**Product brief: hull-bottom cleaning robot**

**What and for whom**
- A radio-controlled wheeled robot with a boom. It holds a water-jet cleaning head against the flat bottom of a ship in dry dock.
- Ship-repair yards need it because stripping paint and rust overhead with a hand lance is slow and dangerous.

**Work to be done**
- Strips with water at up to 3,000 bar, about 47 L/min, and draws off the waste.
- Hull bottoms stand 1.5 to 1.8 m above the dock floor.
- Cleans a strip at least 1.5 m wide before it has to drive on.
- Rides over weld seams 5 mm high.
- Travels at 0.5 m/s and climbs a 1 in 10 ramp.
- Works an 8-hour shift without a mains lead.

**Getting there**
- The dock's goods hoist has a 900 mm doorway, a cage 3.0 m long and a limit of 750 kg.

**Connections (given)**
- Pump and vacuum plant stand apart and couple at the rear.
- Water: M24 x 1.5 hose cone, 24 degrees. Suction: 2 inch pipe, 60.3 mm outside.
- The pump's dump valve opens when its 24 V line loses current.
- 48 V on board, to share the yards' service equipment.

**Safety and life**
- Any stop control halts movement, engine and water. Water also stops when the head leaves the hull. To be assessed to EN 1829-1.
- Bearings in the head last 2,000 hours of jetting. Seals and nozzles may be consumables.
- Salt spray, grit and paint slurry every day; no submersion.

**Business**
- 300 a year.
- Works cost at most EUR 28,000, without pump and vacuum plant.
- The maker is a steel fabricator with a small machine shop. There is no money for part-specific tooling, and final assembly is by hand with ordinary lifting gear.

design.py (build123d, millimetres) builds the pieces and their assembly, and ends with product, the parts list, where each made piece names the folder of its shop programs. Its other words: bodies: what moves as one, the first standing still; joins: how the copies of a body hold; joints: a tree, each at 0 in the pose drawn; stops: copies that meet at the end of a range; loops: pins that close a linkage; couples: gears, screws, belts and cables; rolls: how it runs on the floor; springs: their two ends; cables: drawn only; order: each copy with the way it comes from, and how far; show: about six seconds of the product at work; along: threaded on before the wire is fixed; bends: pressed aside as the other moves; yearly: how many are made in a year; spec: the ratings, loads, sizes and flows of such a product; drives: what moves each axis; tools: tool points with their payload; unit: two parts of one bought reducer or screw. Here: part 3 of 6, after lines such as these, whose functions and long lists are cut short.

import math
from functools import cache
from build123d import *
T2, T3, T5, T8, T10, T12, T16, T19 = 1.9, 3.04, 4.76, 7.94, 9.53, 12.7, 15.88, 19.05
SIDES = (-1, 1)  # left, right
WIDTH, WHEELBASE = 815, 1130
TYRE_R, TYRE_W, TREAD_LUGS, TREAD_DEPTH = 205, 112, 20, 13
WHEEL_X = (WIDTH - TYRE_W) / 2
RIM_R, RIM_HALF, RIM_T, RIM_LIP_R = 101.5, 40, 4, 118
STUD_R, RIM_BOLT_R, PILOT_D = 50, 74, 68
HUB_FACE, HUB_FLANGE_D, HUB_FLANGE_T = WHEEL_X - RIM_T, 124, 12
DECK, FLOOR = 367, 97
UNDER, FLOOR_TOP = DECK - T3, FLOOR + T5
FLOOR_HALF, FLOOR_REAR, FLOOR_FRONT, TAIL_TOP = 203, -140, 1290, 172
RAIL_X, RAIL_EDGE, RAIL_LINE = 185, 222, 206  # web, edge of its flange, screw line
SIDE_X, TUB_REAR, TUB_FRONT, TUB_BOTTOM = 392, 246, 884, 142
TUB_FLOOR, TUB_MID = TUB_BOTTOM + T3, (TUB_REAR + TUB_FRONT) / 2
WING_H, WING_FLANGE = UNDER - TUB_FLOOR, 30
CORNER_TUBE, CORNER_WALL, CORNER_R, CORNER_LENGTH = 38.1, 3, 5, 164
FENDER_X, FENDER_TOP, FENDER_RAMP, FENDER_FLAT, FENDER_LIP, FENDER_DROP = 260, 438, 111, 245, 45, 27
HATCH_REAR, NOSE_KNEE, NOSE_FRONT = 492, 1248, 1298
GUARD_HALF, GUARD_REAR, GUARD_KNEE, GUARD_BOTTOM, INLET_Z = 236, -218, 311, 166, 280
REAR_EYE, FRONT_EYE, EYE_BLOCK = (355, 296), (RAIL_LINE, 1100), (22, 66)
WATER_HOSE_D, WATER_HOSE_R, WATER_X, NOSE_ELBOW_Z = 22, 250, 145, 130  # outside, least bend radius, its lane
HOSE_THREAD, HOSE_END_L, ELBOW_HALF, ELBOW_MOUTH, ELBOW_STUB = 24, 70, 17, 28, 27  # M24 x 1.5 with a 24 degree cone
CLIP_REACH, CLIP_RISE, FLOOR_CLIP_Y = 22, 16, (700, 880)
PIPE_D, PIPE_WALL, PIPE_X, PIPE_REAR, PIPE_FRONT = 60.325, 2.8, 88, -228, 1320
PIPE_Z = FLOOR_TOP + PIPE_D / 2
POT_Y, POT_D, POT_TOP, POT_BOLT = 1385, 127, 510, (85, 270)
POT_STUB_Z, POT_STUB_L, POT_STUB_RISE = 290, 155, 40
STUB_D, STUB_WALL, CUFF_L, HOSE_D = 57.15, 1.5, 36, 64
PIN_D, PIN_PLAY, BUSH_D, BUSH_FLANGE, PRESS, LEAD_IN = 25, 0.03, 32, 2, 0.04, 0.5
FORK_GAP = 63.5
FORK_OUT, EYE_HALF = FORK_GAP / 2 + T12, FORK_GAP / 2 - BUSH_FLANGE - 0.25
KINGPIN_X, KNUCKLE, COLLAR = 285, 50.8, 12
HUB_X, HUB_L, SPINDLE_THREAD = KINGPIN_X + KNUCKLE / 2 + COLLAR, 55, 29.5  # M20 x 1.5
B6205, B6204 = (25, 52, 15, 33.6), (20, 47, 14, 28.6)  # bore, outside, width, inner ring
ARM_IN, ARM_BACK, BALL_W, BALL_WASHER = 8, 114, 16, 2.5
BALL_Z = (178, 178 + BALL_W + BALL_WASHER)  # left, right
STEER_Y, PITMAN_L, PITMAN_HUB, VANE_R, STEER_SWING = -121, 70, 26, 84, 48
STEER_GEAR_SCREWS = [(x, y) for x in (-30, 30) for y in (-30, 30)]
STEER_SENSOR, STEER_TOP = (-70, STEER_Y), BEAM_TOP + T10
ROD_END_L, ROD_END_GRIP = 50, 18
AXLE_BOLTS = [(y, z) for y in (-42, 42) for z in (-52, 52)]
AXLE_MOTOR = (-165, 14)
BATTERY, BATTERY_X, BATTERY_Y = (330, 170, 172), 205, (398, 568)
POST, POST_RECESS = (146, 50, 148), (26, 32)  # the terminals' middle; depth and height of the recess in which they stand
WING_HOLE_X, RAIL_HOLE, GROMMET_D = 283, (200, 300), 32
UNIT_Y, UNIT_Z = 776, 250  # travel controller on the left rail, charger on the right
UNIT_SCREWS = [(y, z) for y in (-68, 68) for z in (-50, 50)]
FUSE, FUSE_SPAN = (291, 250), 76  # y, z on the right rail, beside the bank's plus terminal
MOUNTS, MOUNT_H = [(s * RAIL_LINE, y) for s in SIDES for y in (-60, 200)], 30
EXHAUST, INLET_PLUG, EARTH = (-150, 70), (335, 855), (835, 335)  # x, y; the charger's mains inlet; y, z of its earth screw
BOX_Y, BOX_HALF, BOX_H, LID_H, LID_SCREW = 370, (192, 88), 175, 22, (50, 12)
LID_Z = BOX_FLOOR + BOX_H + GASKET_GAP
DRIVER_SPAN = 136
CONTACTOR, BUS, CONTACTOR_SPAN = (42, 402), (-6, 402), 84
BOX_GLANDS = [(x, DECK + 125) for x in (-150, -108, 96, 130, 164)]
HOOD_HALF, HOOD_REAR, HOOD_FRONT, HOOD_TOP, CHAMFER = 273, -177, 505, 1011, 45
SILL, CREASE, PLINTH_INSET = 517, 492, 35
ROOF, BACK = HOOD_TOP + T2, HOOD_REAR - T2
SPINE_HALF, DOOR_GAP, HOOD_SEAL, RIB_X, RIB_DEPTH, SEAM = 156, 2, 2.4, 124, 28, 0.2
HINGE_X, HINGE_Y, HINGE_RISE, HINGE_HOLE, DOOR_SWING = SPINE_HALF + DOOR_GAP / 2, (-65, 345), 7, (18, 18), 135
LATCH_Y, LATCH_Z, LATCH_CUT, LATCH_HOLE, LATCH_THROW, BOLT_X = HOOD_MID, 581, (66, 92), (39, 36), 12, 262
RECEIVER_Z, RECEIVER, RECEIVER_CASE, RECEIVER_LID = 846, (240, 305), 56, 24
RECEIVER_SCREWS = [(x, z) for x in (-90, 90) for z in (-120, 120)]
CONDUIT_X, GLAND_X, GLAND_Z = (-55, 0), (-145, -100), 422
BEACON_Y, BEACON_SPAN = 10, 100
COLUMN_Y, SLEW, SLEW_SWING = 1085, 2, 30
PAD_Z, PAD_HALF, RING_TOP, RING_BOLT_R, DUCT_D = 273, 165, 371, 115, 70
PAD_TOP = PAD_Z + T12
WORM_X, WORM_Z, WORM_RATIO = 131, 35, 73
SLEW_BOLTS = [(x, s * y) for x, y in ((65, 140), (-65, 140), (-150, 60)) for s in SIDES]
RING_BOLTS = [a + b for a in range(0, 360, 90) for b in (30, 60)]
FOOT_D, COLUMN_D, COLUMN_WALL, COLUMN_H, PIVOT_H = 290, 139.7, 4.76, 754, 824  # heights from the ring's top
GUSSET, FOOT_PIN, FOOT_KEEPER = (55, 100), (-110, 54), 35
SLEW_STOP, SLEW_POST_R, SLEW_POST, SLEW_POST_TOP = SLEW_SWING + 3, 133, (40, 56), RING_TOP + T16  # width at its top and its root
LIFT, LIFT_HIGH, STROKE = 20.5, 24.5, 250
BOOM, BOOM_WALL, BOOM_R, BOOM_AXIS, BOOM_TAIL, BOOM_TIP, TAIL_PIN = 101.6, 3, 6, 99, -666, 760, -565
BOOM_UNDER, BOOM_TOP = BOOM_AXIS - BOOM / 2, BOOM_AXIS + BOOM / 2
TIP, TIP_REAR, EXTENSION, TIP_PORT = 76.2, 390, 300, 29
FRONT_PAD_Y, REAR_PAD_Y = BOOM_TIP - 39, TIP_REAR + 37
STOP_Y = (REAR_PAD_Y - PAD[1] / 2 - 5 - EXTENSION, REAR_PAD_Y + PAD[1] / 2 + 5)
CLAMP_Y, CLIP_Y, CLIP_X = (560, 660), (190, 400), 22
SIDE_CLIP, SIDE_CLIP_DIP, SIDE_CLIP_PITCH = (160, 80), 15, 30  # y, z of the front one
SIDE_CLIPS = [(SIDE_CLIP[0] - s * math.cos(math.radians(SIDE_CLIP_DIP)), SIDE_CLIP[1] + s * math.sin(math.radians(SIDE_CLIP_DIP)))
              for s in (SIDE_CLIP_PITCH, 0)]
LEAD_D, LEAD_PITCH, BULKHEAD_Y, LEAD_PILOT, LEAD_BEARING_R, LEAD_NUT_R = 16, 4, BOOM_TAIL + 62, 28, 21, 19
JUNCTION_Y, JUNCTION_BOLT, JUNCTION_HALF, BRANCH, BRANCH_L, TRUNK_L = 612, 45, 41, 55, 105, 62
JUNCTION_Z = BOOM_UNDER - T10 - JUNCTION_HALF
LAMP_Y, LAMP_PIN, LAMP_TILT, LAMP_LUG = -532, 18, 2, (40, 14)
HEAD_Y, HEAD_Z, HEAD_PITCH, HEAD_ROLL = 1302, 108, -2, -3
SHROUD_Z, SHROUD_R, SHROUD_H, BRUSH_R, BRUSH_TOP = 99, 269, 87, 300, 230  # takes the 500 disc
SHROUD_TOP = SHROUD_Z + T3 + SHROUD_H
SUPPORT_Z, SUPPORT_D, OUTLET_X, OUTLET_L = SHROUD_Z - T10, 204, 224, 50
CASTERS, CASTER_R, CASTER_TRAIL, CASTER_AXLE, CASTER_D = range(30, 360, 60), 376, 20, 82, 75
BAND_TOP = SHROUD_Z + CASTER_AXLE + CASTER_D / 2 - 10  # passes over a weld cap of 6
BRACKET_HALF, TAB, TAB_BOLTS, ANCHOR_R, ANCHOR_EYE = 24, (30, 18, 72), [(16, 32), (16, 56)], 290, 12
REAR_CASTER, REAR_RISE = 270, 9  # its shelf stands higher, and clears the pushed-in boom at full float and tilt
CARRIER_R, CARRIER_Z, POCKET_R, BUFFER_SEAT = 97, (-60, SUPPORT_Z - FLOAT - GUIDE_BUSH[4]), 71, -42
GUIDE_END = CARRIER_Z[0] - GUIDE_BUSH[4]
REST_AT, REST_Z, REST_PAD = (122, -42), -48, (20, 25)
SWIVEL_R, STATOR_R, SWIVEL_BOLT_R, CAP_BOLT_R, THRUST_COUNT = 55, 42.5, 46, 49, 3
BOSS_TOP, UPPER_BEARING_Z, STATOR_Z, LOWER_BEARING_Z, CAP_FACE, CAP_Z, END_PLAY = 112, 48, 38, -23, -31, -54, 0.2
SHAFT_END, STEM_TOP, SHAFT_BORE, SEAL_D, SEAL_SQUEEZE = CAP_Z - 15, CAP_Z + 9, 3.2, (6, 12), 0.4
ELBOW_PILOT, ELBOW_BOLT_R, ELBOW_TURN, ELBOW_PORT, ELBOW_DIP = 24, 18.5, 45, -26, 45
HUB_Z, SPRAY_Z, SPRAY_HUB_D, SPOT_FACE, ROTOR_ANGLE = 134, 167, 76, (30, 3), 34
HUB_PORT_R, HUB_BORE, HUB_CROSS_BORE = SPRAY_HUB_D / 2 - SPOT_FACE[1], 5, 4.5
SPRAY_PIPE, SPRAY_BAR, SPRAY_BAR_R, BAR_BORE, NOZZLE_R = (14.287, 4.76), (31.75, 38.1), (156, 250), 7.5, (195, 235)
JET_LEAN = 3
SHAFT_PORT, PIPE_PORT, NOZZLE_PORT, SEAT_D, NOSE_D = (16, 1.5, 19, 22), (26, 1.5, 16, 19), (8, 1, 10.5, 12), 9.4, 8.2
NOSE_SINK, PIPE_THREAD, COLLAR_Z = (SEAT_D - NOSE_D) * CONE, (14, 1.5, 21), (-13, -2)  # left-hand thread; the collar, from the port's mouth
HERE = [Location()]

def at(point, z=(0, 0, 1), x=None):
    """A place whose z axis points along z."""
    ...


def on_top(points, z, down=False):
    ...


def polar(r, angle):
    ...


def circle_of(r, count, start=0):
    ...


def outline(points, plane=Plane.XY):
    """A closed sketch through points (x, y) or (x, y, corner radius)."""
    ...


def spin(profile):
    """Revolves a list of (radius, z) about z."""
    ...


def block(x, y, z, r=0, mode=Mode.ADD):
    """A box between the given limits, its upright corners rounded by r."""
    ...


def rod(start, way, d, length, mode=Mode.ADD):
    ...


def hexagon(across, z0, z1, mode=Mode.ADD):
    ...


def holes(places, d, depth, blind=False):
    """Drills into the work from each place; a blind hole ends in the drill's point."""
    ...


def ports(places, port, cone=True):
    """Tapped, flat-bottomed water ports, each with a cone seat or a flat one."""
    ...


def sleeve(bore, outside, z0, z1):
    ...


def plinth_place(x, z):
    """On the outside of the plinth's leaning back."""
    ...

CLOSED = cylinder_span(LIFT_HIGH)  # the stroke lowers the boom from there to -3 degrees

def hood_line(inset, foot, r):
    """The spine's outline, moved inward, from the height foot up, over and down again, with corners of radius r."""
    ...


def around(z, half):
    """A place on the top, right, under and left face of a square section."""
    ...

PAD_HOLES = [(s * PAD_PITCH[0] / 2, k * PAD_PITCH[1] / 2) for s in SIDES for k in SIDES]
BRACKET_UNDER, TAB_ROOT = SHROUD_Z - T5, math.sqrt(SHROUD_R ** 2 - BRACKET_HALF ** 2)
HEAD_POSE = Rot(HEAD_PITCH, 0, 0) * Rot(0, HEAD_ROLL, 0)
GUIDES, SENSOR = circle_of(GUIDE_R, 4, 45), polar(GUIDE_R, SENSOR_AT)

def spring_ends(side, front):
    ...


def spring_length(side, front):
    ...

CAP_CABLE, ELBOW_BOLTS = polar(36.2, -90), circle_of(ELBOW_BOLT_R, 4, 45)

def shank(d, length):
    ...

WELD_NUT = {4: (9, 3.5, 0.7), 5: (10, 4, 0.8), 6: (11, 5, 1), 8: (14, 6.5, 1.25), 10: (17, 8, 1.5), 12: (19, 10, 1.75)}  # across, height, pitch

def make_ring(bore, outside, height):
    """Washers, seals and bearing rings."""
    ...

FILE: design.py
def make_rim_half():
    bore = PILOT_D / 2 + 0.2
    with BuildPart() as p:
        spin([(bore, 0), (RIM_R, 0, 12), (RIM_R, RIM_HALF), (RIM_LIP_R, RIM_HALF), (RIM_LIP_R, RIM_HALF + 7, 2), (RIM_LIP_R - 5, RIM_HALF + 7),
              (RIM_LIP_R - 8, RIM_HALF + RIM_T),
              (RIM_R - RIM_T, RIM_HALF + RIM_T, 5), (RIM_R - RIM_T, RIM_T, 8), (bore, RIM_T)])
        holes(on_top(circle_of(STUD_R, 4, 45), RIM_T), 13, RIM_T)
        holes(on_top(circle_of(RIM_BOLT_R, 4), RIM_T), 11, RIM_T)
    return p.part


# ================================================================ transaxle
def make_transaxle():
    with BuildPart() as p:
        rod((-325, 0, 0), (1, 0, 0), 60, 650)
        with BuildSketch(Plane.YZ.offset(-150)):
            Circle(62)
            with Locations(AXLE_MOTOR):
                Circle(52)
            add(outline([(0, -62), (0, 62), (AXLE_MOTOR[0], AXLE_MOTOR[1] + 52), (AXLE_MOTOR[0], AXLE_MOTOR[1] - 52)]))
        extrude(amount=90)
        for s in SIDES:
            rod((s * 290, 0, 0), (s, 0, 0), 72, 35)
            with BuildSketch(Plane.YZ.offset(s * RAIL_X)):
                RectangleRounded(112, 132, 14)
                with Locations(AXLE_BOLTS):
                    Circle(5.5, mode=Mode.SUBTRACT)
            extrude(amount=s * 12)
        rod((-325, 0, 0), (1, 0, 0), 30.2, 650, Mode.SUBTRACT)
    return p.part


def make_travel_motor():
    with BuildPart() as p:
        spin([(0, 0), (52, 0), (52, 14), *[(r, 20 + 12 * k + z) for k in range(11) for r, z in ((47, 0), (47, 7), (52, 7), (52, 12))],
              (52, 160), (0, 160)])
    return p.part


def make_travel_brake():
    with BuildPart() as p:
        spin([(0, 0), (45, 0), (45, 36), (40, 40), (0, 40)])
    return p.part


def make_half_shaft():
    back = HUB_FACE - HUB_FLANGE_T
    with BuildPart() as p:
        spin([(0, 10), (15, 10), (15, 325.3), (24, 325.3), (24, back), (HUB_FLANGE_D / 2, back), (HUB_FLANGE_D / 2, HUB_FACE),
              (PILOT_D / 2, HUB_FACE),
              (PILOT_D / 2, HUB_FACE + 13), (PILOT_D / 2 - 1, HUB_FACE + 14), (14, HUB_FACE + 14), (14, HUB_FACE + 26), (0, HUB_FACE + 26)])
        holes(on_top(circle_of(STUD_R, 4, 45), HUB_FACE), 12, HUB_FLANGE_T)
    return p.part


# ================================================================ steering gear
def make_steering_reducer():
    """Size 50 worm reducer, standing on its output face."""
    with BuildPart() as p:
        spin([(0, -3), (25, -3), (25, 0), (50, 0), (50, 90), (0, 90)])
        extrude(outline([(-60, -58, 28), (84, -58, 8), (84, 60, 8), (-60, 60, 28)], Plane.XY.offset(10)), 70)
        rod((0, 0, -3), (0, 0, 1), 32.2, 88, Mode.SUBTRACT)
        holes(on_top(STEER_GEAR_SCREWS, 0, down=True), 8, 16)
    return p.part


def make_steering_motor():
    """NEMA 34 closed-loop stepper"""
    with BuildPart() as p:
        block((-43, 43), (-43, 43), (0, 22), 6)
        extrude(outline([(a * x, b * y) for a, b, turn in ((1, 1, 1), (-1, 1, -1), (-1, -1, 1), (1, -1, -1))
                         for x, y in ((43, 31), (31, 43))[::turn]], Plane.XY.offset(22)), 128)
        rod((0, 0, 150), (0, 0, 1), 60, 24)
        rod((0, 0, 174), (0, 0, 1), 20, 16)  # keyed plug
    return p.part


PITMAN_Z = BALL_Z[1] + BALL_W / 2 + BALL_WASHER


def make_steering_shaft():
    low, shoulder = PITMAN_Z + 0.5 - STEER_TOP, PITMAN_Z + T19 - STEER_TOP
    with BuildPart() as p:
        spin([(0, low), (12, low), (12.49, low + 0.5), (12.49, shoulder), (16, shoulder), (16, 84.8), (0, 84.8)])
        block((-3.99, 3.99), (10, 15.5), (low + 1, shoulder))
        holes(on_top([(0, 0)], low, down=True), 10, 26)
    return p.part


def make_rod_end():
    """ISO 12240-4, female M12"""
    with BuildPart() as p:
        Cylinder(16, 12)
        extrude(outline([(0, -9), (22, -7), (22, 7), (0, 9)], Plane.XY.offset(-6)), 12)
        rod((20, 0, 0), (1, 0, 0), 17.5, ROD_END_L - 20)
        Sphere(11.15, mode=Mode.SUBTRACT)
        holes([at((ROD_END_L, 0, 0), (1, 0, 0))], 12, 24)
    return p.part


def make_rod_end_ball():
    with BuildPart() as p:
        Sphere(11.1)
        Box(30, 30, BALL_W, mode=Mode.INTERSECT)
        Hole(6.05)
    return p.part


# ================================================================ slewing drive and lift cylinder
SENSOR_ANGLE = 135
SLEW_SENSORS = [at((*polar(130, a), 56), (*polar(1, a), 0)) for a in (SENSOR_ANGLE, -SENSOR_ANGLE)]


def make_slew_housing():
    """Enclosed 7 inch worm drive: race, gear case and feet"""
    with BuildPart() as p:
        spin([(DUCT_D / 2, 0), (125, 0), (125, 46), (130, 46), (130, 67), (110.5, 67), (110.5, 12), (75, 12), (75, 58), (DUCT_D / 2, 58)])
        for x, y in SLEW_BOLTS:
            with BuildSketch():
                SlotCenterPoint((0.85 * x, 0.85 * y), (x, y), 36)
            extrude(amount=12)
        rod((WORM_X, -110, WORM_Z), (0, 1, 0), 66, 220)
        rod((WORM_X, -110, WORM_Z), (0, 1, 0), 41, 205, Mode.SUBTRACT)
        revolve(outline([(75, 12), (110.5, 12), (110.5, 70), (75, 70)], Plane.XZ), Axis.Z, mode=Mode.SUBTRACT)
        holes(on_top(SLEW_BOLTS, 12), 13.5, 12)
        holes(SLEW_SENSORS, 8, 22)
    return p.part


def make_slew_ring():
    """Worm wheel with its output flange"""
    top = RING_TOP - PAD_TOP
    with BuildPart() as p:
        spin([(75.1, 12.1), (110, 12.1), (110, 50), (106, 50), (106, top - 16), (128, top - 16), (128, top), (45, top), (45, top + 4), (44, top + 5),
              (DUCT_D / 2, top + 5), (DUCT_D / 2, 58.1), (75.1, 58.1)])
        for angle in (SENSOR_ANGLE - SLEW_SWING - 5, 5 + SLEW_SWING - SENSOR_ANGLE):  # cams for the limit switches
            with Locations(Rot(0, 0, angle)):
                add(Solid.make_box(6, 16, 11, Plane((104, -8, 50))))
        holes(on_top([polar(RING_BOLT_R, a) for a in RING_BOLTS], top), 12, 16)
    return p.part


def make_slew_worm():
    with BuildPart() as p:
        spin([(0, -135), (10, -135), (10, -109.8), (20.4, -109.8), (20.4, -80), (14, -80), (14, -35), (20, -35), (20, 35), (14, 35), (14, 65),
              (20.4, 65), (20.4, 94.8), (0, 94.8)])
    return p.part


def make_slew_gearbox():
    with BuildPart() as p:
        spin([(10.1, 0), (34, 0), (34, 10), (32, 10), (32, 78), (0, 78), (0, 25.2), (10.1, 25.2)])
    return p.part


def make_slew_motor():
    with BuildPart() as p:
        block((-40, 40), (-40, 40), (0, 110), 10)
        rod((0, 0, 110), (0, 0, 1), 66, 26)
        rod((0, 0, 136), (0, 0, 1), 20, 16)  # keyed plug
    return p.part


BORE_Z, PISTON_L, BARREL_END = 245, 30, 545


def make_lift_pump():
    """Lower eye and in-line motor, pump and reservoir of the lift cylinder."""
    with BuildPart() as p:
        rod((-FORK_GAP / 2 + 0.3, 0, 0), (1, 0, 0), 44, FORK_GAP - 0.6)
        block((-22, 22), (-17, 17), (0, 46))
        spin([(0, 45), (40, 45), (44.5, 50), (44.5, BORE_Z), (0, BORE_Z)])
        rod((40, 0, 110), (1, 0, 0), 20, 18)
        rod((-FORK_GAP / 2, 0, 0), (1, 0, 0), PIN_D + PIN_PLAY, FORK_GAP, Mode.SUBTRACT)
    return p.part


def make_lift_barrel():
    end = BORE_Z + STROKE + PISTON_L
    with BuildPart() as p:
        spin([(31.5, BORE_Z), (44.5, BORE_Z), (44.5, end + 6), (42, end + 6), (42, BARREL_END), (25.05, BARREL_END), (25.05, end), (31.5, end)])
    return p.part


def make_lift_rod():
    piston = BORE_Z - CLOSED
    with BuildPart() as p:
        spin([(0, piston), (31.45, piston), (31.45, piston + PISTON_L), (25, piston + PISTON_L), (25, -45), (17, -36), (17, -10), (0, -10)])
        rod((-FORK_GAP / 2 + 0.3, 0, 0), (1, 0, 0), 44, FORK_GAP - 0.6)
        rod((-FORK_GAP / 2, 0, 0), (1, 0, 0), PIN_D + PIN_PLAY, FORK_GAP, Mode.SUBTRACT)
    return p.part


def make_lead_screw():
    """Tr16 x 4, with a journal and a hexagon at its tail; the origin lies on the bulkhead"""
    with BuildPart() as p:
        spin([(0, -22), (6, -22), (6, 15.2), (LEAD_D / 2, 15.2), (LEAD_D / 2, TIP_REAR + 40 - BULKHEAD_Y), (0, TIP_REAR + 40 - BULKHEAD_Y)])
        hexagon(10, -44, -22)
        sleeve(12, 20, -16, -6.2)
    return p.part


def make_lead_bearing():
    """Flanged fixed bearing of the lead screw"""
    with BuildPart() as p:
        spin([(6.05, -6), (LEAD_PILOT / 2 - 0.5, -6), (LEAD_PILOT / 2, -5.5), (LEAD_PILOT / 2, 0), (27, 0), (27, 15), (6.05, 15)])
        holes(on_top(circle_of(LEAD_BEARING_R, 4, 45), 15), 5, 15)
    return p.part


def make_lead_nut():
    """Bronze flange nut"""
    r = LEAD_D / 2 + 0.1
    with BuildPart() as p:
        spin([(r, -12), (24, -12), (24, 0), (LEAD_PILOT / 2, 0), (LEAD_PILOT / 2, 31), (LEAD_PILOT / 2 - 1, 32), (r, 32)])
        holes(on_top(circle_of(LEAD_NUT_R, 4), 0), 5.5, 12)
    return p.part


# ================================================================ supply and controls
def make_battery():
    """12 V front-terminal block: both terminals face the side panel, in a recess under the plain plastic top"""
    x, y, h = BATTERY[0] / 2, BATTERY[1] / 2, BATTERY[2]
    with BuildPart() as p:
        block((1 - x, x - 1), (1 - y, y - 1), (0, h - 22), 6)
        block((-x, x), (-y, y), (h - 22, h), 6)
        chamfer(p.edges().group_by(Axis.Z)[-1], 2)
        block((x - POST_RECESS[0], x), (-y, y), (POST[2] - POST_RECESS[1] / 2, POST[2] + POST_RECESS[1] / 2), mode=Mode.SUBTRACT)
        for s in SIDES:
            rod((x - POST_RECESS[0], s * POST[1], POST[2]), (1, 0, 0), 18, 13)
    return p.part


def make_rail_unit(depth):
    """A potted, finned controller or charger on a foot plate"""
    with BuildPart() as p:
        block((-76, 76), (-62, 62), (0, 4), 4)
        block((-58, 58), (-62, 62), (4, depth), 4)
        for k in range(-4, 5):
            block((-58, 58), (12 * k - 3, 12 * k + 3), (depth - 12, depth), mode=Mode.SUBTRACT)
        holes(on_top(UNIT_SCREWS, 4), 5.5, 4)
    return p.part


def make_driver(height):
    """A book-shaped motor driver or converter"""
    with BuildPart() as p:
        block((-15, 15), (-75, 75), (0, 2), 3)
        block((-15, 15), (-58, 58), (2, height))
        block((-5, 5), (-45, 45), (height, height + 10))
        for k in range(-4, 5):
            block((-15, -9), (12 * k - 3, 12 * k + 3), (8, height), mode=Mode.SUBTRACT)
        holes(on_top([(0, s * DRIVER_SPAN / 2) for s in SIDES], 2), 5.5, 2)
    return p.part


def make_contactor():
    with BuildPart() as p:
        block((-14, 14), (-49, 49), (0, 2), 4)
        rod((0, 0, 2), (0, 0, 1), 56, 62)
        for s in SIDES:
            rod((0, s * 14, 64), (0, 0, 1), 12, 12)
        holes(on_top([(0, s * CONTACTOR_SPAN / 2) for s in SIDES], 2), 5.5, 2)
    return p.part


def make_distribution_block():
    """Four covered bars: minus, battery plus, live plus and switched plus, from the left"""
    with BuildPart() as p:
        block((-18, 18), (-49, 49), (0, 2), 4)
        block((-18, 18), (-35, 35), (2, 50), 2)
        for x in (-9, 0, 9):
            block((x - 0.5, x + 0.5), (-35, 35), (44, 50), mode=Mode.SUBTRACT)
        holes(on_top([(0, s * CONTACTOR_SPAN / 2) for s in SIDES], 2), 5.5, 2)
    return p.part


def make_grommet():
    r = GROMMET_D / 2
    with BuildPart() as p:
        spin([(r - 4, -3), (r + 3, -3, 1.5), (r + 3, 0), (r, 0), (r, T5), (r + 1, T5), (r - 1, T5 + 3), (r - 4, T5 + 3)])
    return p.part


def make_fuse_holder():
    with BuildPart() as p:
        block((-45, 45), (-14, 14), (0, 2), 4)
        block((-30, 30), (-14, 14), (2, 26), 3)
        for s in SIDES:
            rod((s * 20, 0, 26), (0, 0, 1), 12, 10)
        holes(on_top([(s * FUSE_SPAN / 2, 0) for s in SIDES], 2), 5.5, 2)
    return p.part


def make_rubber_mount():
    with BuildPart() as p:
        spin(shank(8, 20) + [(20, 0), (20, 3), (17, MOUNT_H / 2), (20, MOUNT_H - 3), (20, MOUNT_H), (4, MOUNT_H), (4, MOUNT_H - 11),
                             (0, MOUNT_H - 11)])
    return p.part


CRANK_Z = 195  # over the generator's feet


def make_engine():
    """Air-cooled single-cylinder diesel on its skid, fan to the rear"""
    with BuildPart() as p:
        for y in {y for _, y in MOUNTS}:
            block((-RAIL_LINE - 20, RAIL_LINE + 20), (y - 22, y + 22), (0, 8), 8)
        for x in (-80, 80):
            block((x - 20, x + 20), (-60, 200), (8, 40))
        block((-110, 110), (-35, 140), (40, 290), 25)
        rod((0, -35, CRANK_Z), (0, -1, 0), 290, 65)
        rod((0, -100, CRANK_Z), (0, -1, 0), 190, 28)
        block((-48, 48), (0, 100), (290, 440), 20)
        for k in range(9):
            block((-72, 72), (-20, 120), (302 + 13 * k, 307 + 13 * k), 25)
        block((-55, 55), (5, 95), (440, 470), 18)
        rod((145, 55, 300), (0, 0, 1), 96, 130)
        rod((120, 55, 425), (-1, 0, 0), 36, 80)
        rod((140, -35, 120), (0, 1, 0), 76, 150)
        holes(on_top(MOUNTS, 8), 9, 8)
    return p.part


def make_alternator():
    with BuildPart() as p:
        spin([(0, 0), (105, 0), (105, 16), (98, 16), (98, 84), (105, 84), (105, 100), (85, 112), (0, 112)])
    return p.part

def make_fuel_tank():
    """Its filler lies under the right door, clear of the spine and away from the silencer"""
    with BuildPart() as p:
        block((-40, 240), (124, 262), (330, 500), 25)
        fillet(p.edges().group_by(Axis.Z)[-1], 15)
        rod((195, 195, 500), (0, 0, 1), 60, 24)
        block((-10, 85), (124, 138), (290, 330))
    return p.part


def make_silencer():
    with BuildPart() as p:
        rod((-145, -90, 375), (0, 1, 0), 72, 185)
        rod((-48, 50, 425), (-1, 0, 0), 28, 110)
        rod((-145, 50, 430), (0, 0, -1), 30, 40)
        rod((*EXHAUST, 375), (0, 0, -1), 28, 60)
    return p.part


def make_gauge():
    with BuildPart() as p:
        block((-33, 33), (-18, 18), (0, 3), 3)
        block((-26, 26), (-11, 11), (2, 3), mode=Mode.SUBTRACT)
        block((-28.8, 28.8), (-13.8, 13.8), (-22, 0))
        for s in SIDES:
            extrude(outline([(s * 28, -T3 - 0.1), (s * 29.6, -T3 - 0.1), (s * 28, -T3 - 6)], Plane.XZ), 6, both=True)
    return p.part


def make_panel_switch(mushroom):
    """For a 22.5 hole: the stop button, or the isolator with its key."""
    with BuildPart() as p:
        spin([(0, -24), (11, -24), (11, 0), (15, 0), (15, 8), (9, 8), (9, 16)] + ([(18, 16), (18, 27), (14, 31), (0, 32)] if mushroom else [(0, 16)]))
        if not mushroom:
            block((-20, 20), (-3, 3), (16, 30), 2)
    return p.part


def make_panel_socket():
    """Mains inlet or pump socket under its screw cap, for a 22.5 hole"""
    with BuildPart() as p:
        spin([(0, -24), (11, -24), (11, 0), (14, 0), (14, 9), (12, 11), (0, 11)])
    return p.part


def make_switch_nut():
    return make_ring(22, 30, 6)


def make_receiver():
    """Case of the radio receiver with handle, aerial and glands; drawn on its back, y upward."""
    x, y = RECEIVER[0] / 2 - 6, RECEIVER[1] / 2 - 8
    with BuildPart() as p:
        block((-x, x), (-y, y), (0, RECEIVER_CASE), 10)
        for s in SIDES:
            for k in SIDES:
                rod((s * x, k * (y - 22), 0), (0, 0, 1), 22, 16)
        extrude(outline([(-58, y), (-50, y + 42, 8), (0, y + 50), (50, y + 42, 8), (58, y), (48, y), (42, y + 34, 4), (0, y + 41), (-42, y + 34, 4),
                         (-48, y)], Plane.XY.offset(34)), 16)
        rod((-62, y, 20), (0, 1, 0), 14, 22)
        rod((-62, y, 20), (0, 1, 0), 9, 80)
        rod((-62, y + 80, 20), (0, 1, 0), 13, 20)
        for c in CONDUIT_X:
            rod((c, -y, 30), (0, -1, 0), 34, 24)
        holes(on_top(RECEIVER_SCREWS, 0, down=True), 6, 14)
    return p.part


def make_receiver_lid():
    x, y, top = RECEIVER[0] / 2, RECEIVER[1] / 2, RECEIVER_CASE + RECEIVER_LID
    with BuildPart() as p:
        extrude(outline([(-x, -y, 6), (18 - x, -y), (30 - x, 12 - y), (x - 30, 12 - y), (x - 18, -y), (x, -y, 6), (x, y, 8), (-x, y, 8)],
                        Plane.XY.offset(RECEIVER_CASE)), RECEIVER_LID)
        chamfer(p.edges().group_by(Axis.Z)[-1], 3)
        for a, b in ((-x, 5), (x, 5), (0, y)):
            rod((a, b, RECEIVER_CASE), (0, 0, 1), 18, 16)
        for b in [k * 92 + 9 * n for k in SIDES for n in range(-2, 3)]:  # the knuckles of two hinges
            rod((x + 4, b - 4, top - 9), (0, 1, 0), 11, 8)
        block((-70, 72), (18 - y, 26), (top - 1, top), 3, Mode.SUBTRACT)
        block((-26, 26), (y - 20, y - 12), (top - 2, top), 2, Mode.SUBTRACT)
        block((-39, 31), (74, 86), (top - 1, top), 2, Mode.SUBTRACT)
        for a, b in [(s * (x - 10), k * (y - 10)) for s in SIDES for k in SIDES]:  # sunk screws in the corners
            rod((a, b, top - 4), (0, 0, 1), 11, 4, Mode.SUBTRACT)
            rod((a, b, top - 4), (0, 0, 1), 8, 2.5)
        for a, b in ((-x - 4, 5), (x + 4, 5), (0, y + 4)):
            rod((a, b, RECEIVER_CASE + 16), (0, 0, 1), 7, 3)
    return p.part


def make_receiver_button():
    with BuildPart() as p:
        spin([(0, 0), (19, 0), (19, 8), (16, 20), (11, 26), (0, 28)])
    return p.part


def make_beacon():
    with BuildPart() as p:
        block((-64, 64), (-13, 13), (0, 9), 10)
        chamfer(p.edges().group_by(Axis.Z)[-1], 3)
        holes(on_top([(s * BEACON_SPAN / 2, 0) for s in SIDES], 0, down=True), 4, 8)
    return p.part


def make_work_lamp():
    """Oval LED flood lamp with a finned back; it shines along z."""
    oval = lambda z, a, b: Face(Wire([Edge.make_ellipse(a, b, Plane.XY.offset(z))]))
    with BuildPart() as p:
        loft([oval(-24, 30, 18), oval(-10, 46, 29), oval(10, 52, 34)])
        for k in range(-4, 4):
            block((11 * k + 2, 11 * k + 9), (-40, 40), (-24, 7), mode=Mode.SUBTRACT)
        loft([oval(-16, 26, 14), oval(-4, 39, 23), oval(9, 47, 30)])
        extrude(oval(10, 52, 34), 12)
        extrude(oval(22, 47, 29), -3, mode=Mode.SUBTRACT)
        block((-19, 19), (-13, 7), (-27, -10), 3)
        block((-15, 15), (-LAMP_LUG[0] - 9, -10), (-LAMP_LUG[1] - 9, 9 - LAMP_LUG[1]), 3)
        rod((-15, -LAMP_LUG[0], -LAMP_LUG[1]), (1, 0, 0), 6.6, 30, Mode.SUBTRACT)
    return p.part


def make_lamp_foot():
    with BuildPart() as p:
        block((-18, 18), (-18, 18), (0, 3))
        for x in ((-18, -15), (15, 18)):
            block(x, (-14, 14), (3, LAMP_PIN + 8))
        rod((-18, 0, LAMP_PIN), (1, 0, 0), 6.6, 36, Mode.SUBTRACT)
        holes(on_top([(0, k * 10) for k in SIDES], 3), 6.6, 3)
    return p.part


# ================================================================ hood fittings
def make_hinge_leaf():
    """Fixed leaf of a friction hinge, whose pin lies along y."""
    with BuildPart() as p:
        block((-28, -6.5), (-30, 30), (-HINGE_RISE, 3 - HINGE_RISE), 3)
        for y in (-30, 10.2):
            rod((0, y, 0), (0, 1, 0), 12, 19.8)
            block((-8, 0), (y, y + 19.8), (-HINGE_RISE, -3))
        rod((0, -30, 0), (0, 1, 0), 5, 60)
        holes(on_top([(-HINGE_HOLE[0], k * HINGE_HOLE[1]) for k in SIDES], 3 - HINGE_RISE), 5.5, 3)
    return p.part


def make_hinge_flap():
    """Moving leaf, with the lug that stops the open door."""
    with BuildPart() as p:
        block((9, 28), (-30, 30), (-HINGE_RISE, 3 - HINGE_RISE), 3)
        rod((0, -10, 0), (0, 1, 0), 12, 20)
        extrude(outline([(2, -5), (6, -HINGE_RISE), (12, -HINGE_RISE), (12, 3 - HINGE_RISE), (4, 0)], Plane.XZ), 10, both=True)
        with Locations(Rot(0, DOOR_SWING, 0)):
            add(Solid.make_box(10, 16, 4, Plane((-12, -8, 3 - HINGE_RISE))))
        rod((0, -10, 0), (0, 1, 0), 5.1, 20, Mode.SUBTRACT)
        holes(on_top([(HINGE_HOLE[0], k * HINGE_HOLE[1]) for k in SIDES], 3 - HINGE_RISE), 5.5, 3)
    return p.part


def make_hood_seal():
    """T-section under the spine's edge; the door closes on its stem"""
    foot = SILL + 10
    with BuildPart() as p:
        extrude(outline(hood_line(T3, foot, 4) + hood_line(T3 + 2, foot, 2)[::-1]), 10, both=True)
        extrude(outline(hood_line(0.6, foot, 6) + hood_line(T3 + 1, foot, 3)[::-1]), HOOD_SEAL / 2, both=True)
    return p.part


BOLT_DEPTH = HOOD_HALF + T2 - BOLT_X
LATCH_HOLES = [(s * LATCH_HOLE[0], k * LATCH_HOLE[1]) for s in SIDES for k in SIDES]


def make_latch():
    """Flush tray of the paddle latch; y upward, z outward."""
    with BuildPart() as p:
        block((-45, 45), (-56, 56), (0, 2), 10)
        block((-32, 32), (-43, 43), (-21, 0), 6)
        block((-29, 29), (-40, 40), (-18, 2), 3, Mode.SUBTRACT)
        block((-8.2, 8.2), (-43, -39), (-BOLT_DEPTH - 4.2, -BOLT_DEPTH + 4.2), mode=Mode.SUBTRACT)
        holes(on_top(LATCH_HOLES, 2), 4.5, 2)
    return p.part


def make_latch_paddle():
    """The fingers hook behind its lip, lift the bolt and pull the door open."""
    with BuildPart() as p:
        block((-28.8, 28.8), (-40, 40 - LATCH_THROW), (-17.8, 1), 3)
        block((-26, 26), (-8, 12), (-16, 1), mode=Mode.SUBTRACT)
        block((-26, 26), (12, 25), (-16, -2), mode=Mode.SUBTRACT)  # undercut
        rod((0, -22, 1), (0, 0, 1), 18, 3)
        tip, inner = SILL - LATCH_Z - 9, -BOLT_DEPTH - 4
        extrude(outline([(-39, inner), (tip + 6, inner), (tip, inner + 7), (tip, inner + 8), (-39, inner + 8)], Plane.YZ), 8, both=True)
    return p.part


# ================================================================ water and suction fittings
ELBOW_MOUTH_AT = at((ELBOW_MOUTH, 0, -T3 - ELBOW_HALF), (1, 0, 0), (0, 1, 0))
NOSE_STUB_AT = at((0, ELBOW_HALF + 20, -T3 - ELBOW_HALF - 3), (0, 1, 0), (1, 0, 0))
SEAL_STUB_AT = at((0, 0, ELBOW_PORT), (0, *polar(-1, ELBOW_DIP)), (1, 0, 0)) * Pos(0, 0, 46)


def hose_stub(tip, length, bore_depth):
    """Male M24 x 1.5 hose connection with its 24 degree cone."""
    r = HOSE_THREAD / 2
    profile = [(0, 0, -length), (r, 0, -length), (r, 0, -1), (r - 1, 0, 0), (7.2, 0, 0), (5.5, 0, -8), (0, 0, -8)]
    add(tip * Solid.revolve(Face(Wire.make_polygon(profile)), 360, Axis.Z))
    holes([tip], SPRAY_PIPE[1], bore_depth)


def bulkhead_block(reach):
    """An elbow's body, behind a sheet whose outer face lies on z = 0, and its stub through that sheet."""
    block((-ELBOW_HALF, reach), (-ELBOW_HALF, ELBOW_HALF), (-T3 - 2 * ELBOW_HALF, -T3), 3)
    hose_stub(Pos(0, 0, ELBOW_STUB), ELBOW_STUB + T3, ELBOW_STUB + T3 + ELBOW_HALF + 6)


def make_inlet_elbow():
    """From a hose to a 9/16 inch high-pressure port."""
    with BuildPart() as p:
        bulkhead_block(ELBOW_MOUTH)
        ports([ELBOW_MOUTH_AT], PIPE_PORT)
        holes([ELBOW_MOUTH_AT], SPRAY_PIPE[1], ELBOW_MOUTH + 1)
        holes([Pos(ELBOW_MOUTH - PIPE_PORT[3] + 1.5, -ELBOW_HALF, -T3 - ELBOW_HALF) * Rot(90, 0, 0)], 2, 6)  # weep hole
    return p.part


def make_nose_elbow():
    """From the chassis' hose to the boom's"""
    with BuildPart() as p:
        bulkhead_block(ELBOW_HALF)
        hose_stub(NOSE_STUB_AT, 20, ELBOW_HALF + 21)
    return p.part


def make_inlet_nut():
    """Bulkhead nut"""
    with BuildPart() as p:
        hexagon(32, 0, 8)
        Hole(HOSE_THREAD / 2)
    return p.part


def make_hose_end():
    """Swivel nut, cone nipple and swaged ferrule; the origin lies on the stub's end"""
    with BuildPart() as p:
        hexagon(30, -14, 8)
        holes(on_top([(0, 0)], -14, down=True), HOSE_THREAD, 15.5)
        spin([(0, -6), (5.925, -6), (7.2, 0), (7.2, 8), (13.5, 8), (13.5, HOSE_END_L - 3), (12, HOSE_END_L), (0, HOSE_END_L)])
        holes([Pos(0, 0, HOSE_END_L)], SPRAY_PIPE[1], HOSE_END_L + 6)
    return p.part


def make_pipe_gland():
    """M26 x 1.5; it pushes on the collar, and leaves the pipe free to turn. The origin lies on the port's mouth."""
    r, (low, high) = PIPE_PORT[0] / 2, COLLAR_Z
    with BuildPart() as p:
        spin([(0, low - 0.5), (r - 1, low - 0.5), (r, low + 0.5), (r, 3), (0, 3)])
        hexagon(27, 3, 14)
        Hole(7.2)
        holes(on_top([(0, 0)], low - 0.5, down=True), 20.2, high - low + 0.5)
    return p.part


def make_pipe_collar():
    with BuildPart() as p:
        sleeve(PIPE_THREAD[0], 20, *COLLAR_Z)
    return p.part


POT_STUB = at((0, 0, POT_STUB_Z), (0, *polar(1, POT_STUB_RISE)), (1, 0, 0))


def make_pot():
    """Body of the basket strainer, with its hose tail in front, and its socket and bracket toward the nose."""
    r, back = POT_D / 2, NOSE_FRONT - POT_Y
    with BuildPart() as p:
        spin([(0, FLOOR - 6), (r, FLOOR - 6, 5), (r, POT_TOP - 10), (r + 9, POT_TOP - 4), (r + 9, POT_TOP), (0, POT_TOP)])
        rod((0, 0, PIPE_Z), (0, -1, 0), PIPE_D + 8, -back - 2)
        block((-POT_BOLT[0] - 14, POT_BOLT[0] + 14), (back, back + 5), (POT_BOLT[1] - 25, POT_BOLT[1] + 25))
        block((-25, 25), (back, 0), (POT_BOLT[1] - 20, POT_BOLT[1] + 20))
        for d, mode in ((STUB_D, Mode.ADD), (STUB_D - 2 * STUB_WALL, Mode.SUBTRACT)):
            rod(POT_STUB.position, Plane(POT_STUB).z_dir, d, POT_STUB_L, mode)
        rod((0, 0, FLOOR - 3), (0, 0, 1), POT_D - 4, POT_TOP, Mode.SUBTRACT)
        rod((0, 0, PIPE_Z), (0, -1, 0), PIPE_D + 0.2, -back, Mode.SUBTRACT)
        holes([at((s * POT_BOLT[0], back + 5, POT_BOLT[1]), (0, 1, 0)) for s in SIDES], 9, 5)
    return p.part


def make_pot_lid():
    r = POT_D / 2
    with BuildPart() as p:
        spin([(r - 2, 0), (r + 9, 0), (r + 9, 4), (r, 10), (r, 46, 14), (28, 54), (28, 62), (0, 62), (0, 54), (r - 2, 44, 12)])
    return p.part


def make_pot_clamp():
    """V-band with its swing bolt and ring nut."""
    r = POT_D / 2
    with BuildPart() as p:
        spin([(r + 1.5, -9), (r + 9, -4), (r + 9, 4), (r + 1.5, 9), (r + 1.5, 12), (r + 13, 9), (r + 13, -9), (r + 1.5, -12)])
        block((-r - 34, -r - 11), (-11, 11), (-8, 8), 3)
        block((-r - 34, -r - 2), (-11, 11), (-52, -38), 3)
        rod((-r - 24, 0, -50), (0, 0, 1), 10, 100)
        with Locations(at((-r - 24, 0, 62), (0, 1, 0))):
            Torus(14, 4.5)
    return p.part


def branch_place(side):
    """At the end of a branch of the Y-piece."""
    x, y = polar(1, 90 - side * BRANCH)
    return at((x * BRANCH_L, 45 + y * BRANCH_L, 0), (x, y, 0), (0, 0, 1))


def make_y_piece():
    with BuildPart() as p:
        for d, mode in ((STUB_D, Mode.ADD), (STUB_D - 2 * STUB_WALL, Mode.SUBTRACT)):
            with Locations((0, 45, 0)):
                Sphere(d / 2 + 2, mode=mode)
            rod((0, 45, 0), (0, -1, 0), d, 45 + TRUNK_L, mode)
            for s in SIDES:
                rod((0, 45, 0), (*polar(1, 90 - s * BRANCH), 0), d, BRANCH_L, mode)
    return p.part


def make_pipe_clamp_half():
    """DIN 3015 clamp body"""
    with BuildPart() as p:
        block((-JUNCTION_BOLT - 13, JUNCTION_BOLT + 13), (-15, 15), (0.5, JUNCTION_HALF), 4)
        rod((0, -15, 0), (0, 1, 0), STUB_D, 30, Mode.SUBTRACT)
        holes(on_top([(s * JUNCTION_BOLT, 0) for s in SIDES], JUNCTION_HALF), 9, JUNCTION_HALF)
    return p.part


def make_hose_clip():
    with BuildPart() as p:
        block((-9, CLIP_REACH), (-8, 8), (0, 3))
        rod((CLIP_REACH, -8, CLIP_RISE), (0, 1, 0), 30, 16)
        rod((CLIP_REACH, -8, CLIP_RISE), (0, 1, 0), 26, 16, Mode.SUBTRACT)
        holes([Pos(0, 0, 3)], 6.6, 3)
    return p.part


# ================================================================ bought parts of the head
def make_brush():
    seat = SHROUD_TOP + T3
    with BuildPart() as p:
        spin([(SHROUD_R - 8, seat), (BRUSH_R, seat), (BRUSH_R, BRUSH_TOP - 10), (BRUSH_R - 2, BRUSH_TOP, 2), (BRUSH_R - 14, BRUSH_TOP),
              (SHROUD_R - 8, seat + 8)])
    return p.part


def make_brush_band():
    z, r = BAND_TOP - 28, BRUSH_R
    with BuildPart() as p:
        spin([(r, z), (r + 3, z), (r + 3, z + 5), (r + 1.2, z + 7), (r + 1.2, z + 21), (r + 3, z + 23), (r + 3, z + 28), (r, z + 28)])
        block((r + 1, r + 13), (-18, 18), (z + 6, z + 18), 3)
    return p.part


def make_caster_stem(rise=0):
    with BuildPart() as p:
        spin([(r, z + rise) for r, z in shank(10, T5)[:-1]]
             + [(5, 18), (8, 18), (8, 24), (20, 24), (20, 29), (5, 29), (5, 32.4), (9, 32.4), (9, 35), (0, 35)])
    return p.part


def make_caster_fork():
    with BuildPart() as p:
        block((-19, 19), (-20, 20), (29.2, 32.2), 4)
        for x in (-19, 16):
            extrude(outline([(-16, 32), (16, 32), (12 - CASTER_TRAIL, CASTER_AXLE + 13, 11), (-14 - CASTER_TRAIL, CASTER_AXLE + 13, 11)],
                            Plane.YZ.offset(x)), 3)
            rod((x + (3 if x > 0 else -7), -CASTER_TRAIL, CASTER_AXLE), (1, 0, 0), 15, 7)
        rod((-19, -CASTER_TRAIL, CASTER_AXLE), (1, 0, 0), 8, 38)
        rod((0, 0, 28), (0, 0, 1), 10.2, 6, Mode.SUBTRACT)
    return p.part


def make_caster_wheel():
    r = CASTER_D / 2
    with BuildPart() as p:
        spin([(4.05, -15.7), (9, -15.7), (9, -9), (r - 10, -9), (r - 10, -13), (r, -13, 6), (r, 13, 6), (r - 10, 13), (r - 10, 9), (9, 9), (9, 15.7),
              (4.05, 15.7)])
    return p.part


def make_stator():
    """Frameless 85 motor"""
    with BuildPart() as p:
        spin([(27, -34), (39.5, -34), (39.5, -25), (STATOR_R, -25), (STATOR_R, 0), (39.5, 0), (39.5, 8), (27, 8), (27, 0), (25.6, 0),
              (25.6, -25), (27, -25)])
    return p.part


def make_seal_elbow():
    """Water inlet of the swivel, with the pressure seal and its floating bronze backup. It pulls straight out of its pilot"""
    pilot, throat = (ELBOW_PILOT - PIN_PLAY) / 2, SEAL_STUB_AT * Pos(0, 0, -46)
    with BuildPart() as p:
        spin([(0, -36), (11.5, -36), (13.5, -34), (13.5, -8), (23.5, -8), (23.5, 0), (pilot, 0), (pilot, 7.5), (pilot - 0.5, 8), (0, 8)])
        rod(throat.position, Plane(throat).z_dir, 17, 26)
        hose_stub(SEAL_STUB_AT, 20, 46)
        for top, d, depth in ((8, SEAL_D[0] + 0.6, 6), (2, SEAL_D[1], 18), (0, HUB_BORE + 0.5, 4 - ELBOW_PORT)):
            rod((0, 0, top), (0, 0, -1), d, depth, Mode.SUBTRACT)
        holes(on_top(ELBOW_BOLTS, 0), 5.5, 8)
    return p.part


def make_nozzle():
    """Seals with its nose on the port's flat seat."""
    seat = -NOZZLE_PORT[3]
    with BuildPart() as p:
        spin([(0, seat), (3.2, seat), (3.2, seat + 3), (4, seat + 3.8), (4, 1), (0, 1)])
        hexagon(10, 1, 8)
        rod((0, 0, seat), (0, 0, 1), 3, 6 - seat, Mode.SUBTRACT)
        Hole(0.25)
    return p.part


def make_rest_pad():
    """Rubber buffer with one stud"""
    r, height = REST_PAD[0] / 2, REST_PAD[1]
    with BuildPart() as p:
        spin(shank(6, 10) + [(r, 0), (r, height - 2), (r - 2, height), (0, height)])
    return p.part


def make_float_sensor():
    """Sealed inductive stroke sensor; it stands in the carrier's wall"""
    top = CARRIER_Z[1] - CARRIER_Z[0] - 4
    with BuildPart() as p:
        spin([(0, -22), (5, -22), (7, -18), (7, 0), (9, 0), (9, 14), (8, 14), (8, top), (2.6, top), (2.6, 25), (0, 25)])
        hexagon(22, -6, 0)
    return p.part


def make_sensor_core():
    """Its rod, screwed into the support plate"""
    with BuildPart() as p:
        spin([(0, -79), (2.5, -79), (2.5, 7), (2, 7.5), (0, 7.5)])
        hexagon(8, -3, 0)
    return p.part


# ================================================================ where every copy stands
SLEW_AT = Pos(0, COLUMN_Y, RING_TOP) * Rot(0, 0, SLEW)
BOOM_AT = SLEW_AT * Pos(0, 0, PIVOT_H) * Rot(LIFT, 0, 0)
TUBE_AT = BOOM_AT * at((0, 0, BOOM_AXIS), (0, 1, 0), (1, 0, 0))
YOKE_AT = BOOM_AT * Pos(0, HEAD_Y, HEAD_Z)
GIMBAL_AT, HEAD_AT = YOKE_AT * Rot(HEAD_PITCH, 0, 0), YOKE_AT * HEAD_POSE
PAD_AT, STEER_AT, JUNCTION_AT = Pos(0, COLUMN_Y, PAD_TOP), Pos(0, STEER_Y, STEER_TOP), BOOM_AT * Pos(0, JUNCTION_Y, JUNCTION_Z)
ENGINE_AT, POT_AT, LAMP_FOOT_AT = Pos(0, 0, DECK + MOUNT_H), Pos(0, POT_Y, POT_TOP), BOOM_AT * Pos(0, LAMP_Y, BOOM_TOP)
RECEIVER_AT, INLET_AT = at((0, BACK, RECEIVER_Z), (0, -1, 0), (1, 0, 0)), at((0, GUARD_REAR, INLET_Z), (0, -1, 0), (1, 0, 0))
LAMP_AT = LAMP_FOOT_AT * at((0, 0, LAMP_PIN), (0, *polar(1, LAMP_TILT)), (-1, 0, 0)) * Pos(0, *LAMP_LUG)
LID_AT, ELBOW_AT = Pos(0, BOX_Y, LID_Z), HEAD_AT * Pos(0, 0, CAP_Z) * Rot(0, 0, ELBOW_TURN)
LANE_ELBOW_AT = at((WATER_X, GUARD_REAR + 2 * (T3 + ELBOW_HALF), INLET_Z), (0, 1, 0), (-1, 0, 0))
NOSE_ELBOW_AT, FUSE_AT = at((WATER_X, NOSE_FRONT - T3, NOSE_ELBOW_Z), (0, -1, 0), (1, 0, 0)), at((RAIL_X, *FUSE), (1, 0, 0), (0, 0, 1))
BULKHEAD_AT, NUT_PLATE_AT = TUBE_AT * Pos(0, 0, BULKHEAD_Y), TUBE_AT * Pos(0, 0, TIP_REAR)
EARTH_AT, FLIP = at((RAIL_X, *EARTH), (1, 0, 0), (0, 1, 0)), Rot(180, 0, 0)


def point(frame, *local):
    return list((frame * Pos(*local)).position)


def way(frame, *local):
    return list((frame * Pos(*local)).position - frame.position)


def within(frames, places):
    return [frame * place for frame in frames for place in places]


def lifted(frames, z):
    return within(frames, [Pos(0, 0, z)])


def sideways(x, y, z):
    """A left and a right place, each facing outward with its y axis upward."""
    return [at((s * x, y, z), (s, 0, 0), (0, s, 0)) for s in SIDES]


def upright(frame, xs, y, z):
    """Flat pieces drawn as (y, z), at each x."""
    return [frame * at((x, y, z), (1, 0, 0), (0, 1, 0)) for x in xs]


ROD_EYE, FOOT_EYE = Vector(point(BOOM_AT, 0, TAIL_PIN, 0)), Vector(point(SLEW_AT, 0, *FOOT_PIN))
BARREL_AT = at(FOOT_EYE, ROD_EYE - FOOT_EYE, way(SLEW_AT, 1, 0, 0))
WHEELS = sideways(WHEEL_X, 0, TYRE_R) + sideways(WHEEL_X, WHEELBASE, TYRE_R)
HUBS = sideways(HUB_X, 0, TYRE_R)
PINS = [at((s * KINGPIN_X, 0, TYRE_R - FORK_OUT), (0, 0, 1), (-s, 0, 0)) for s in SIDES] \
    + [SLEW_AT * at((FORK_OUT, *FOOT_PIN), (-1, 0, 0), (0, *polar(1, FOOT_KEEPER)))] \
        + [BOOM_AT * at((FORK_OUT, y, 0), (-1, 0, 0), (0, 0, 1)) for y in (0, TAIL_PIN)]
KEEPERS = lifted(PINS, 2 * FORK_OUT)
BALLS = [Vector(s * x, y, z) for s, z in zip(SIDES, BALL_Z) for x, y in ((0, STEER_Y + PITMAN_L), (KINGPIN_X - ARM_IN, -ARM_BACK))]
ROD_ENDS = [at(BALLS[k], (0, 0, 1), BALLS[k ^ 1] - BALLS[k]) for k in range(4)]
OUTER_ENDS = [ROD_ENDS[1] * FLIP, ROD_ENDS[3]]  # the left one hangs under its arm
HINGES = [Pos(s * HINGE_X, y, ROOF + HINGE_RISE) * Rot(0, 0, 90 - 90 * s) for s in SIDES for y in HINGE_Y]
LATCHES = sideways(HOOD_HALF + T2, LATCH_Y, LATCH_Z)
GLANDS, BOX_ENTRIES = [plinth_place(x, GLAND_Z) for x in GLAND_X], [at((x, BOX_Y - BOX_HALF[1] - T2, z), (0, -1, 0)) for x, z in BOX_GLANDS]
RAIL_UNITS = sideways(RAIL_X, UNIT_Y, UNIT_Z)
PANELS = sideways(SIDE_X - T3, TUB_MID, TUB_FLOOR + WING_H / 2)
STOP_NUTS = [BOOM_AT * at((0, y, BOOM_UNDER), (0, 0, -1)) for y in STOP_Y]
CLAMP_NUTS = [BOOM_AT * at((BOOM / 2, y, BOOM_AXIS), (1, 0, 0)) for y in CLAMP_Y]
CLIP_NUTS = [BOOM_AT * at((CLIP_X, y, BOOM_UNDER), (0, 0, -1), (1, 0, 0)) for y in CLIP_Y] \
    + [BOOM_AT * at((BOOM / 2, *q), (1, 0, 0), (0, *polar(1, -90 - SIDE_CLIP_DIP))) for q in SIDE_CLIPS]
CLIPS = lifted(CLIP_NUTS, WELD_NUT[6][1]) + on_top([(WATER_X - CLIP_REACH, y) for y in FLOOR_CLIP_Y], FLOOR_TOP)
HOSE_ENDS = lifted([LANE_ELBOW_AT, NOSE_ELBOW_AT], ELBOW_STUB) + [NOSE_ELBOW_AT * NOSE_STUB_AT, ELBOW_AT * SEAL_STUB_AT]
CASTER_FEET = [HEAD_AT * Pos(*polar(CASTER_R, a), SHROUD_Z) for a in CASTERS]
ARMS = [HEAD_AT * at((0, 0, SPRAY_Z), (*polar(1, a), 0), (*polar(1, a - 90), 0)) for a in range(ROTOR_ANGLE, 360, 90)]
BARS = within(ARMS, [Rot(0, 0, -JET_LEAN)])
PIPE_PORTS = [q for arm in ARMS for q in (arm * Pos(0, 0, HUB_PORT_R), arm * Pos(0, 0, SPRAY_BAR_R[0]) * FLIP)] \
    + within([INLET_AT, LANE_ELBOW_AT], [ELBOW_MOUTH_AT])
THRUST_BEARINGS = [HEAD_AT * Pos(0, 0, UPPER_BEARING_Z + k * B6204[2]) for k in range(THRUST_COUNT)]
GUIDE_ENDS = within([HEAD_AT], on_top(GUIDES, GUIDE_END, down=True))
RESTS = [YOKE_AT * Pos(s * REST_AT[0], REST_AT[1], REST_Z + T8) for s in SIDES]
PAD_SEATS = within(within([TUBE_AT], around(FRONT_PAD_Y, BOOM / 2)), on_top(PAD_HOLES, 0))
CUFFS = [HEAD_AT * at((s * OUTLET_X, 0, SHROUD_Z + T3 - OUTLET_L), (0, 0, 1), (s, 0, 0)) for s in SIDES] \
    + [JUNCTION_AT * branch_place(s) * Pos(0, 0, -CUFF_L) for s in SIDES] \
    + [JUNCTION_AT * at((0, CUFF_L - TRUNK_L, 0), (0, -1, 0), (0, 0, -1)), Pos(0, POT_Y) * POT_STUB * Pos(0, 0, POT_STUB_L - CUFF_L)]
SPRINGS = [(s, front) for front in (False, True) for s in SIDES]
SPRING_NAMES = ["Left rear spring", "Right rear spring", "Left front spring", "Right front spring"]
SPRING_PLACES = [YOKE_AT * at((a + b) / 2, b - a) * Pos(0, 0, -spring_length(s, front) / 2) for s, front in SPRINGS
                 for a, b in [spring_ends(s, front)]]
BRACKETS = [HEAD_AT * Rot(0, 0, a) * Pos(0, 0, BRACKET_UNDER) for a in CASTERS]
REAR_K = CASTERS.index(REAR_CASTER)
TABS = within(BRACKETS, [at((TAB_ROOT, -BRACKET_HALF, 0), (0, -1, 0), (1, 0, 0))])
WING_HOLES = [at((s * WING_HOLE_X, TUB_FRONT, TUB_FLOOR + WING_H / 2), (0, -1, 0)) for s in SIDES]

PLACES = {
    # frame
    "Floor": [Pos(0, 0, FLOOR)], "Left rail": HERE, "Right rail": HERE,
    "Tail plate": [at((0, FLOOR_REAR + T5, FLOOR_TOP), (0, -1, 0), (1, 0, 0))],
    "Side floor": [Pos(0, 0, TUB_FLOOR) * Rot(0, 180, 0), Pos(0, 0, TUB_BOTTOM)],
    "Wing": [at((0, y, TUB_FLOOR + WING_H / 2), (0, 0, s * k), (s, 0, 0)) for s in SIDES for y, k in ((TUB_REAR, 1), (TUB_FRONT, -1))],
    "Corner tube": [place for y in (TUB_REAR - CORNER_TUBE / 2, TUB_FRONT + CORNER_TUBE / 2)
                    for place in sideways(RAIL_EDGE + 2, y, UNDER - 4 - CORNER_TUBE / 2)],
    "Eye block": [Pos(-REAR_EYE[0], TUB_REAR + T5, UNDER) * Rot(0, 180, 0), Pos(REAR_EYE[0], TUB_REAR + T5, UNDER - T16)],
    "Eye nut": on_top([(s * FRONT_EYE[0], FRONT_EYE[1]) for s in SIDES], UNDER - T5, down=True),
    "Slew pad": [Pos(0, COLUMN_Y, PAD_Z)], "Slew post": upright(PAD_AT, [-SLEW_POST_R - T12], 0, 0),
    "Ledge": [Pos(0, 0, UNDER) * Rot(0, 180, 0), Pos(0, 0, UNDER - T3)],
    "Cheek": upright(Location(), (-FENDER_X, FENDER_X - T3), 0, 0),
    "Left fender": HERE, "Right fender": HERE, "Rear deck": [Pos(0, 0, UNDER)],
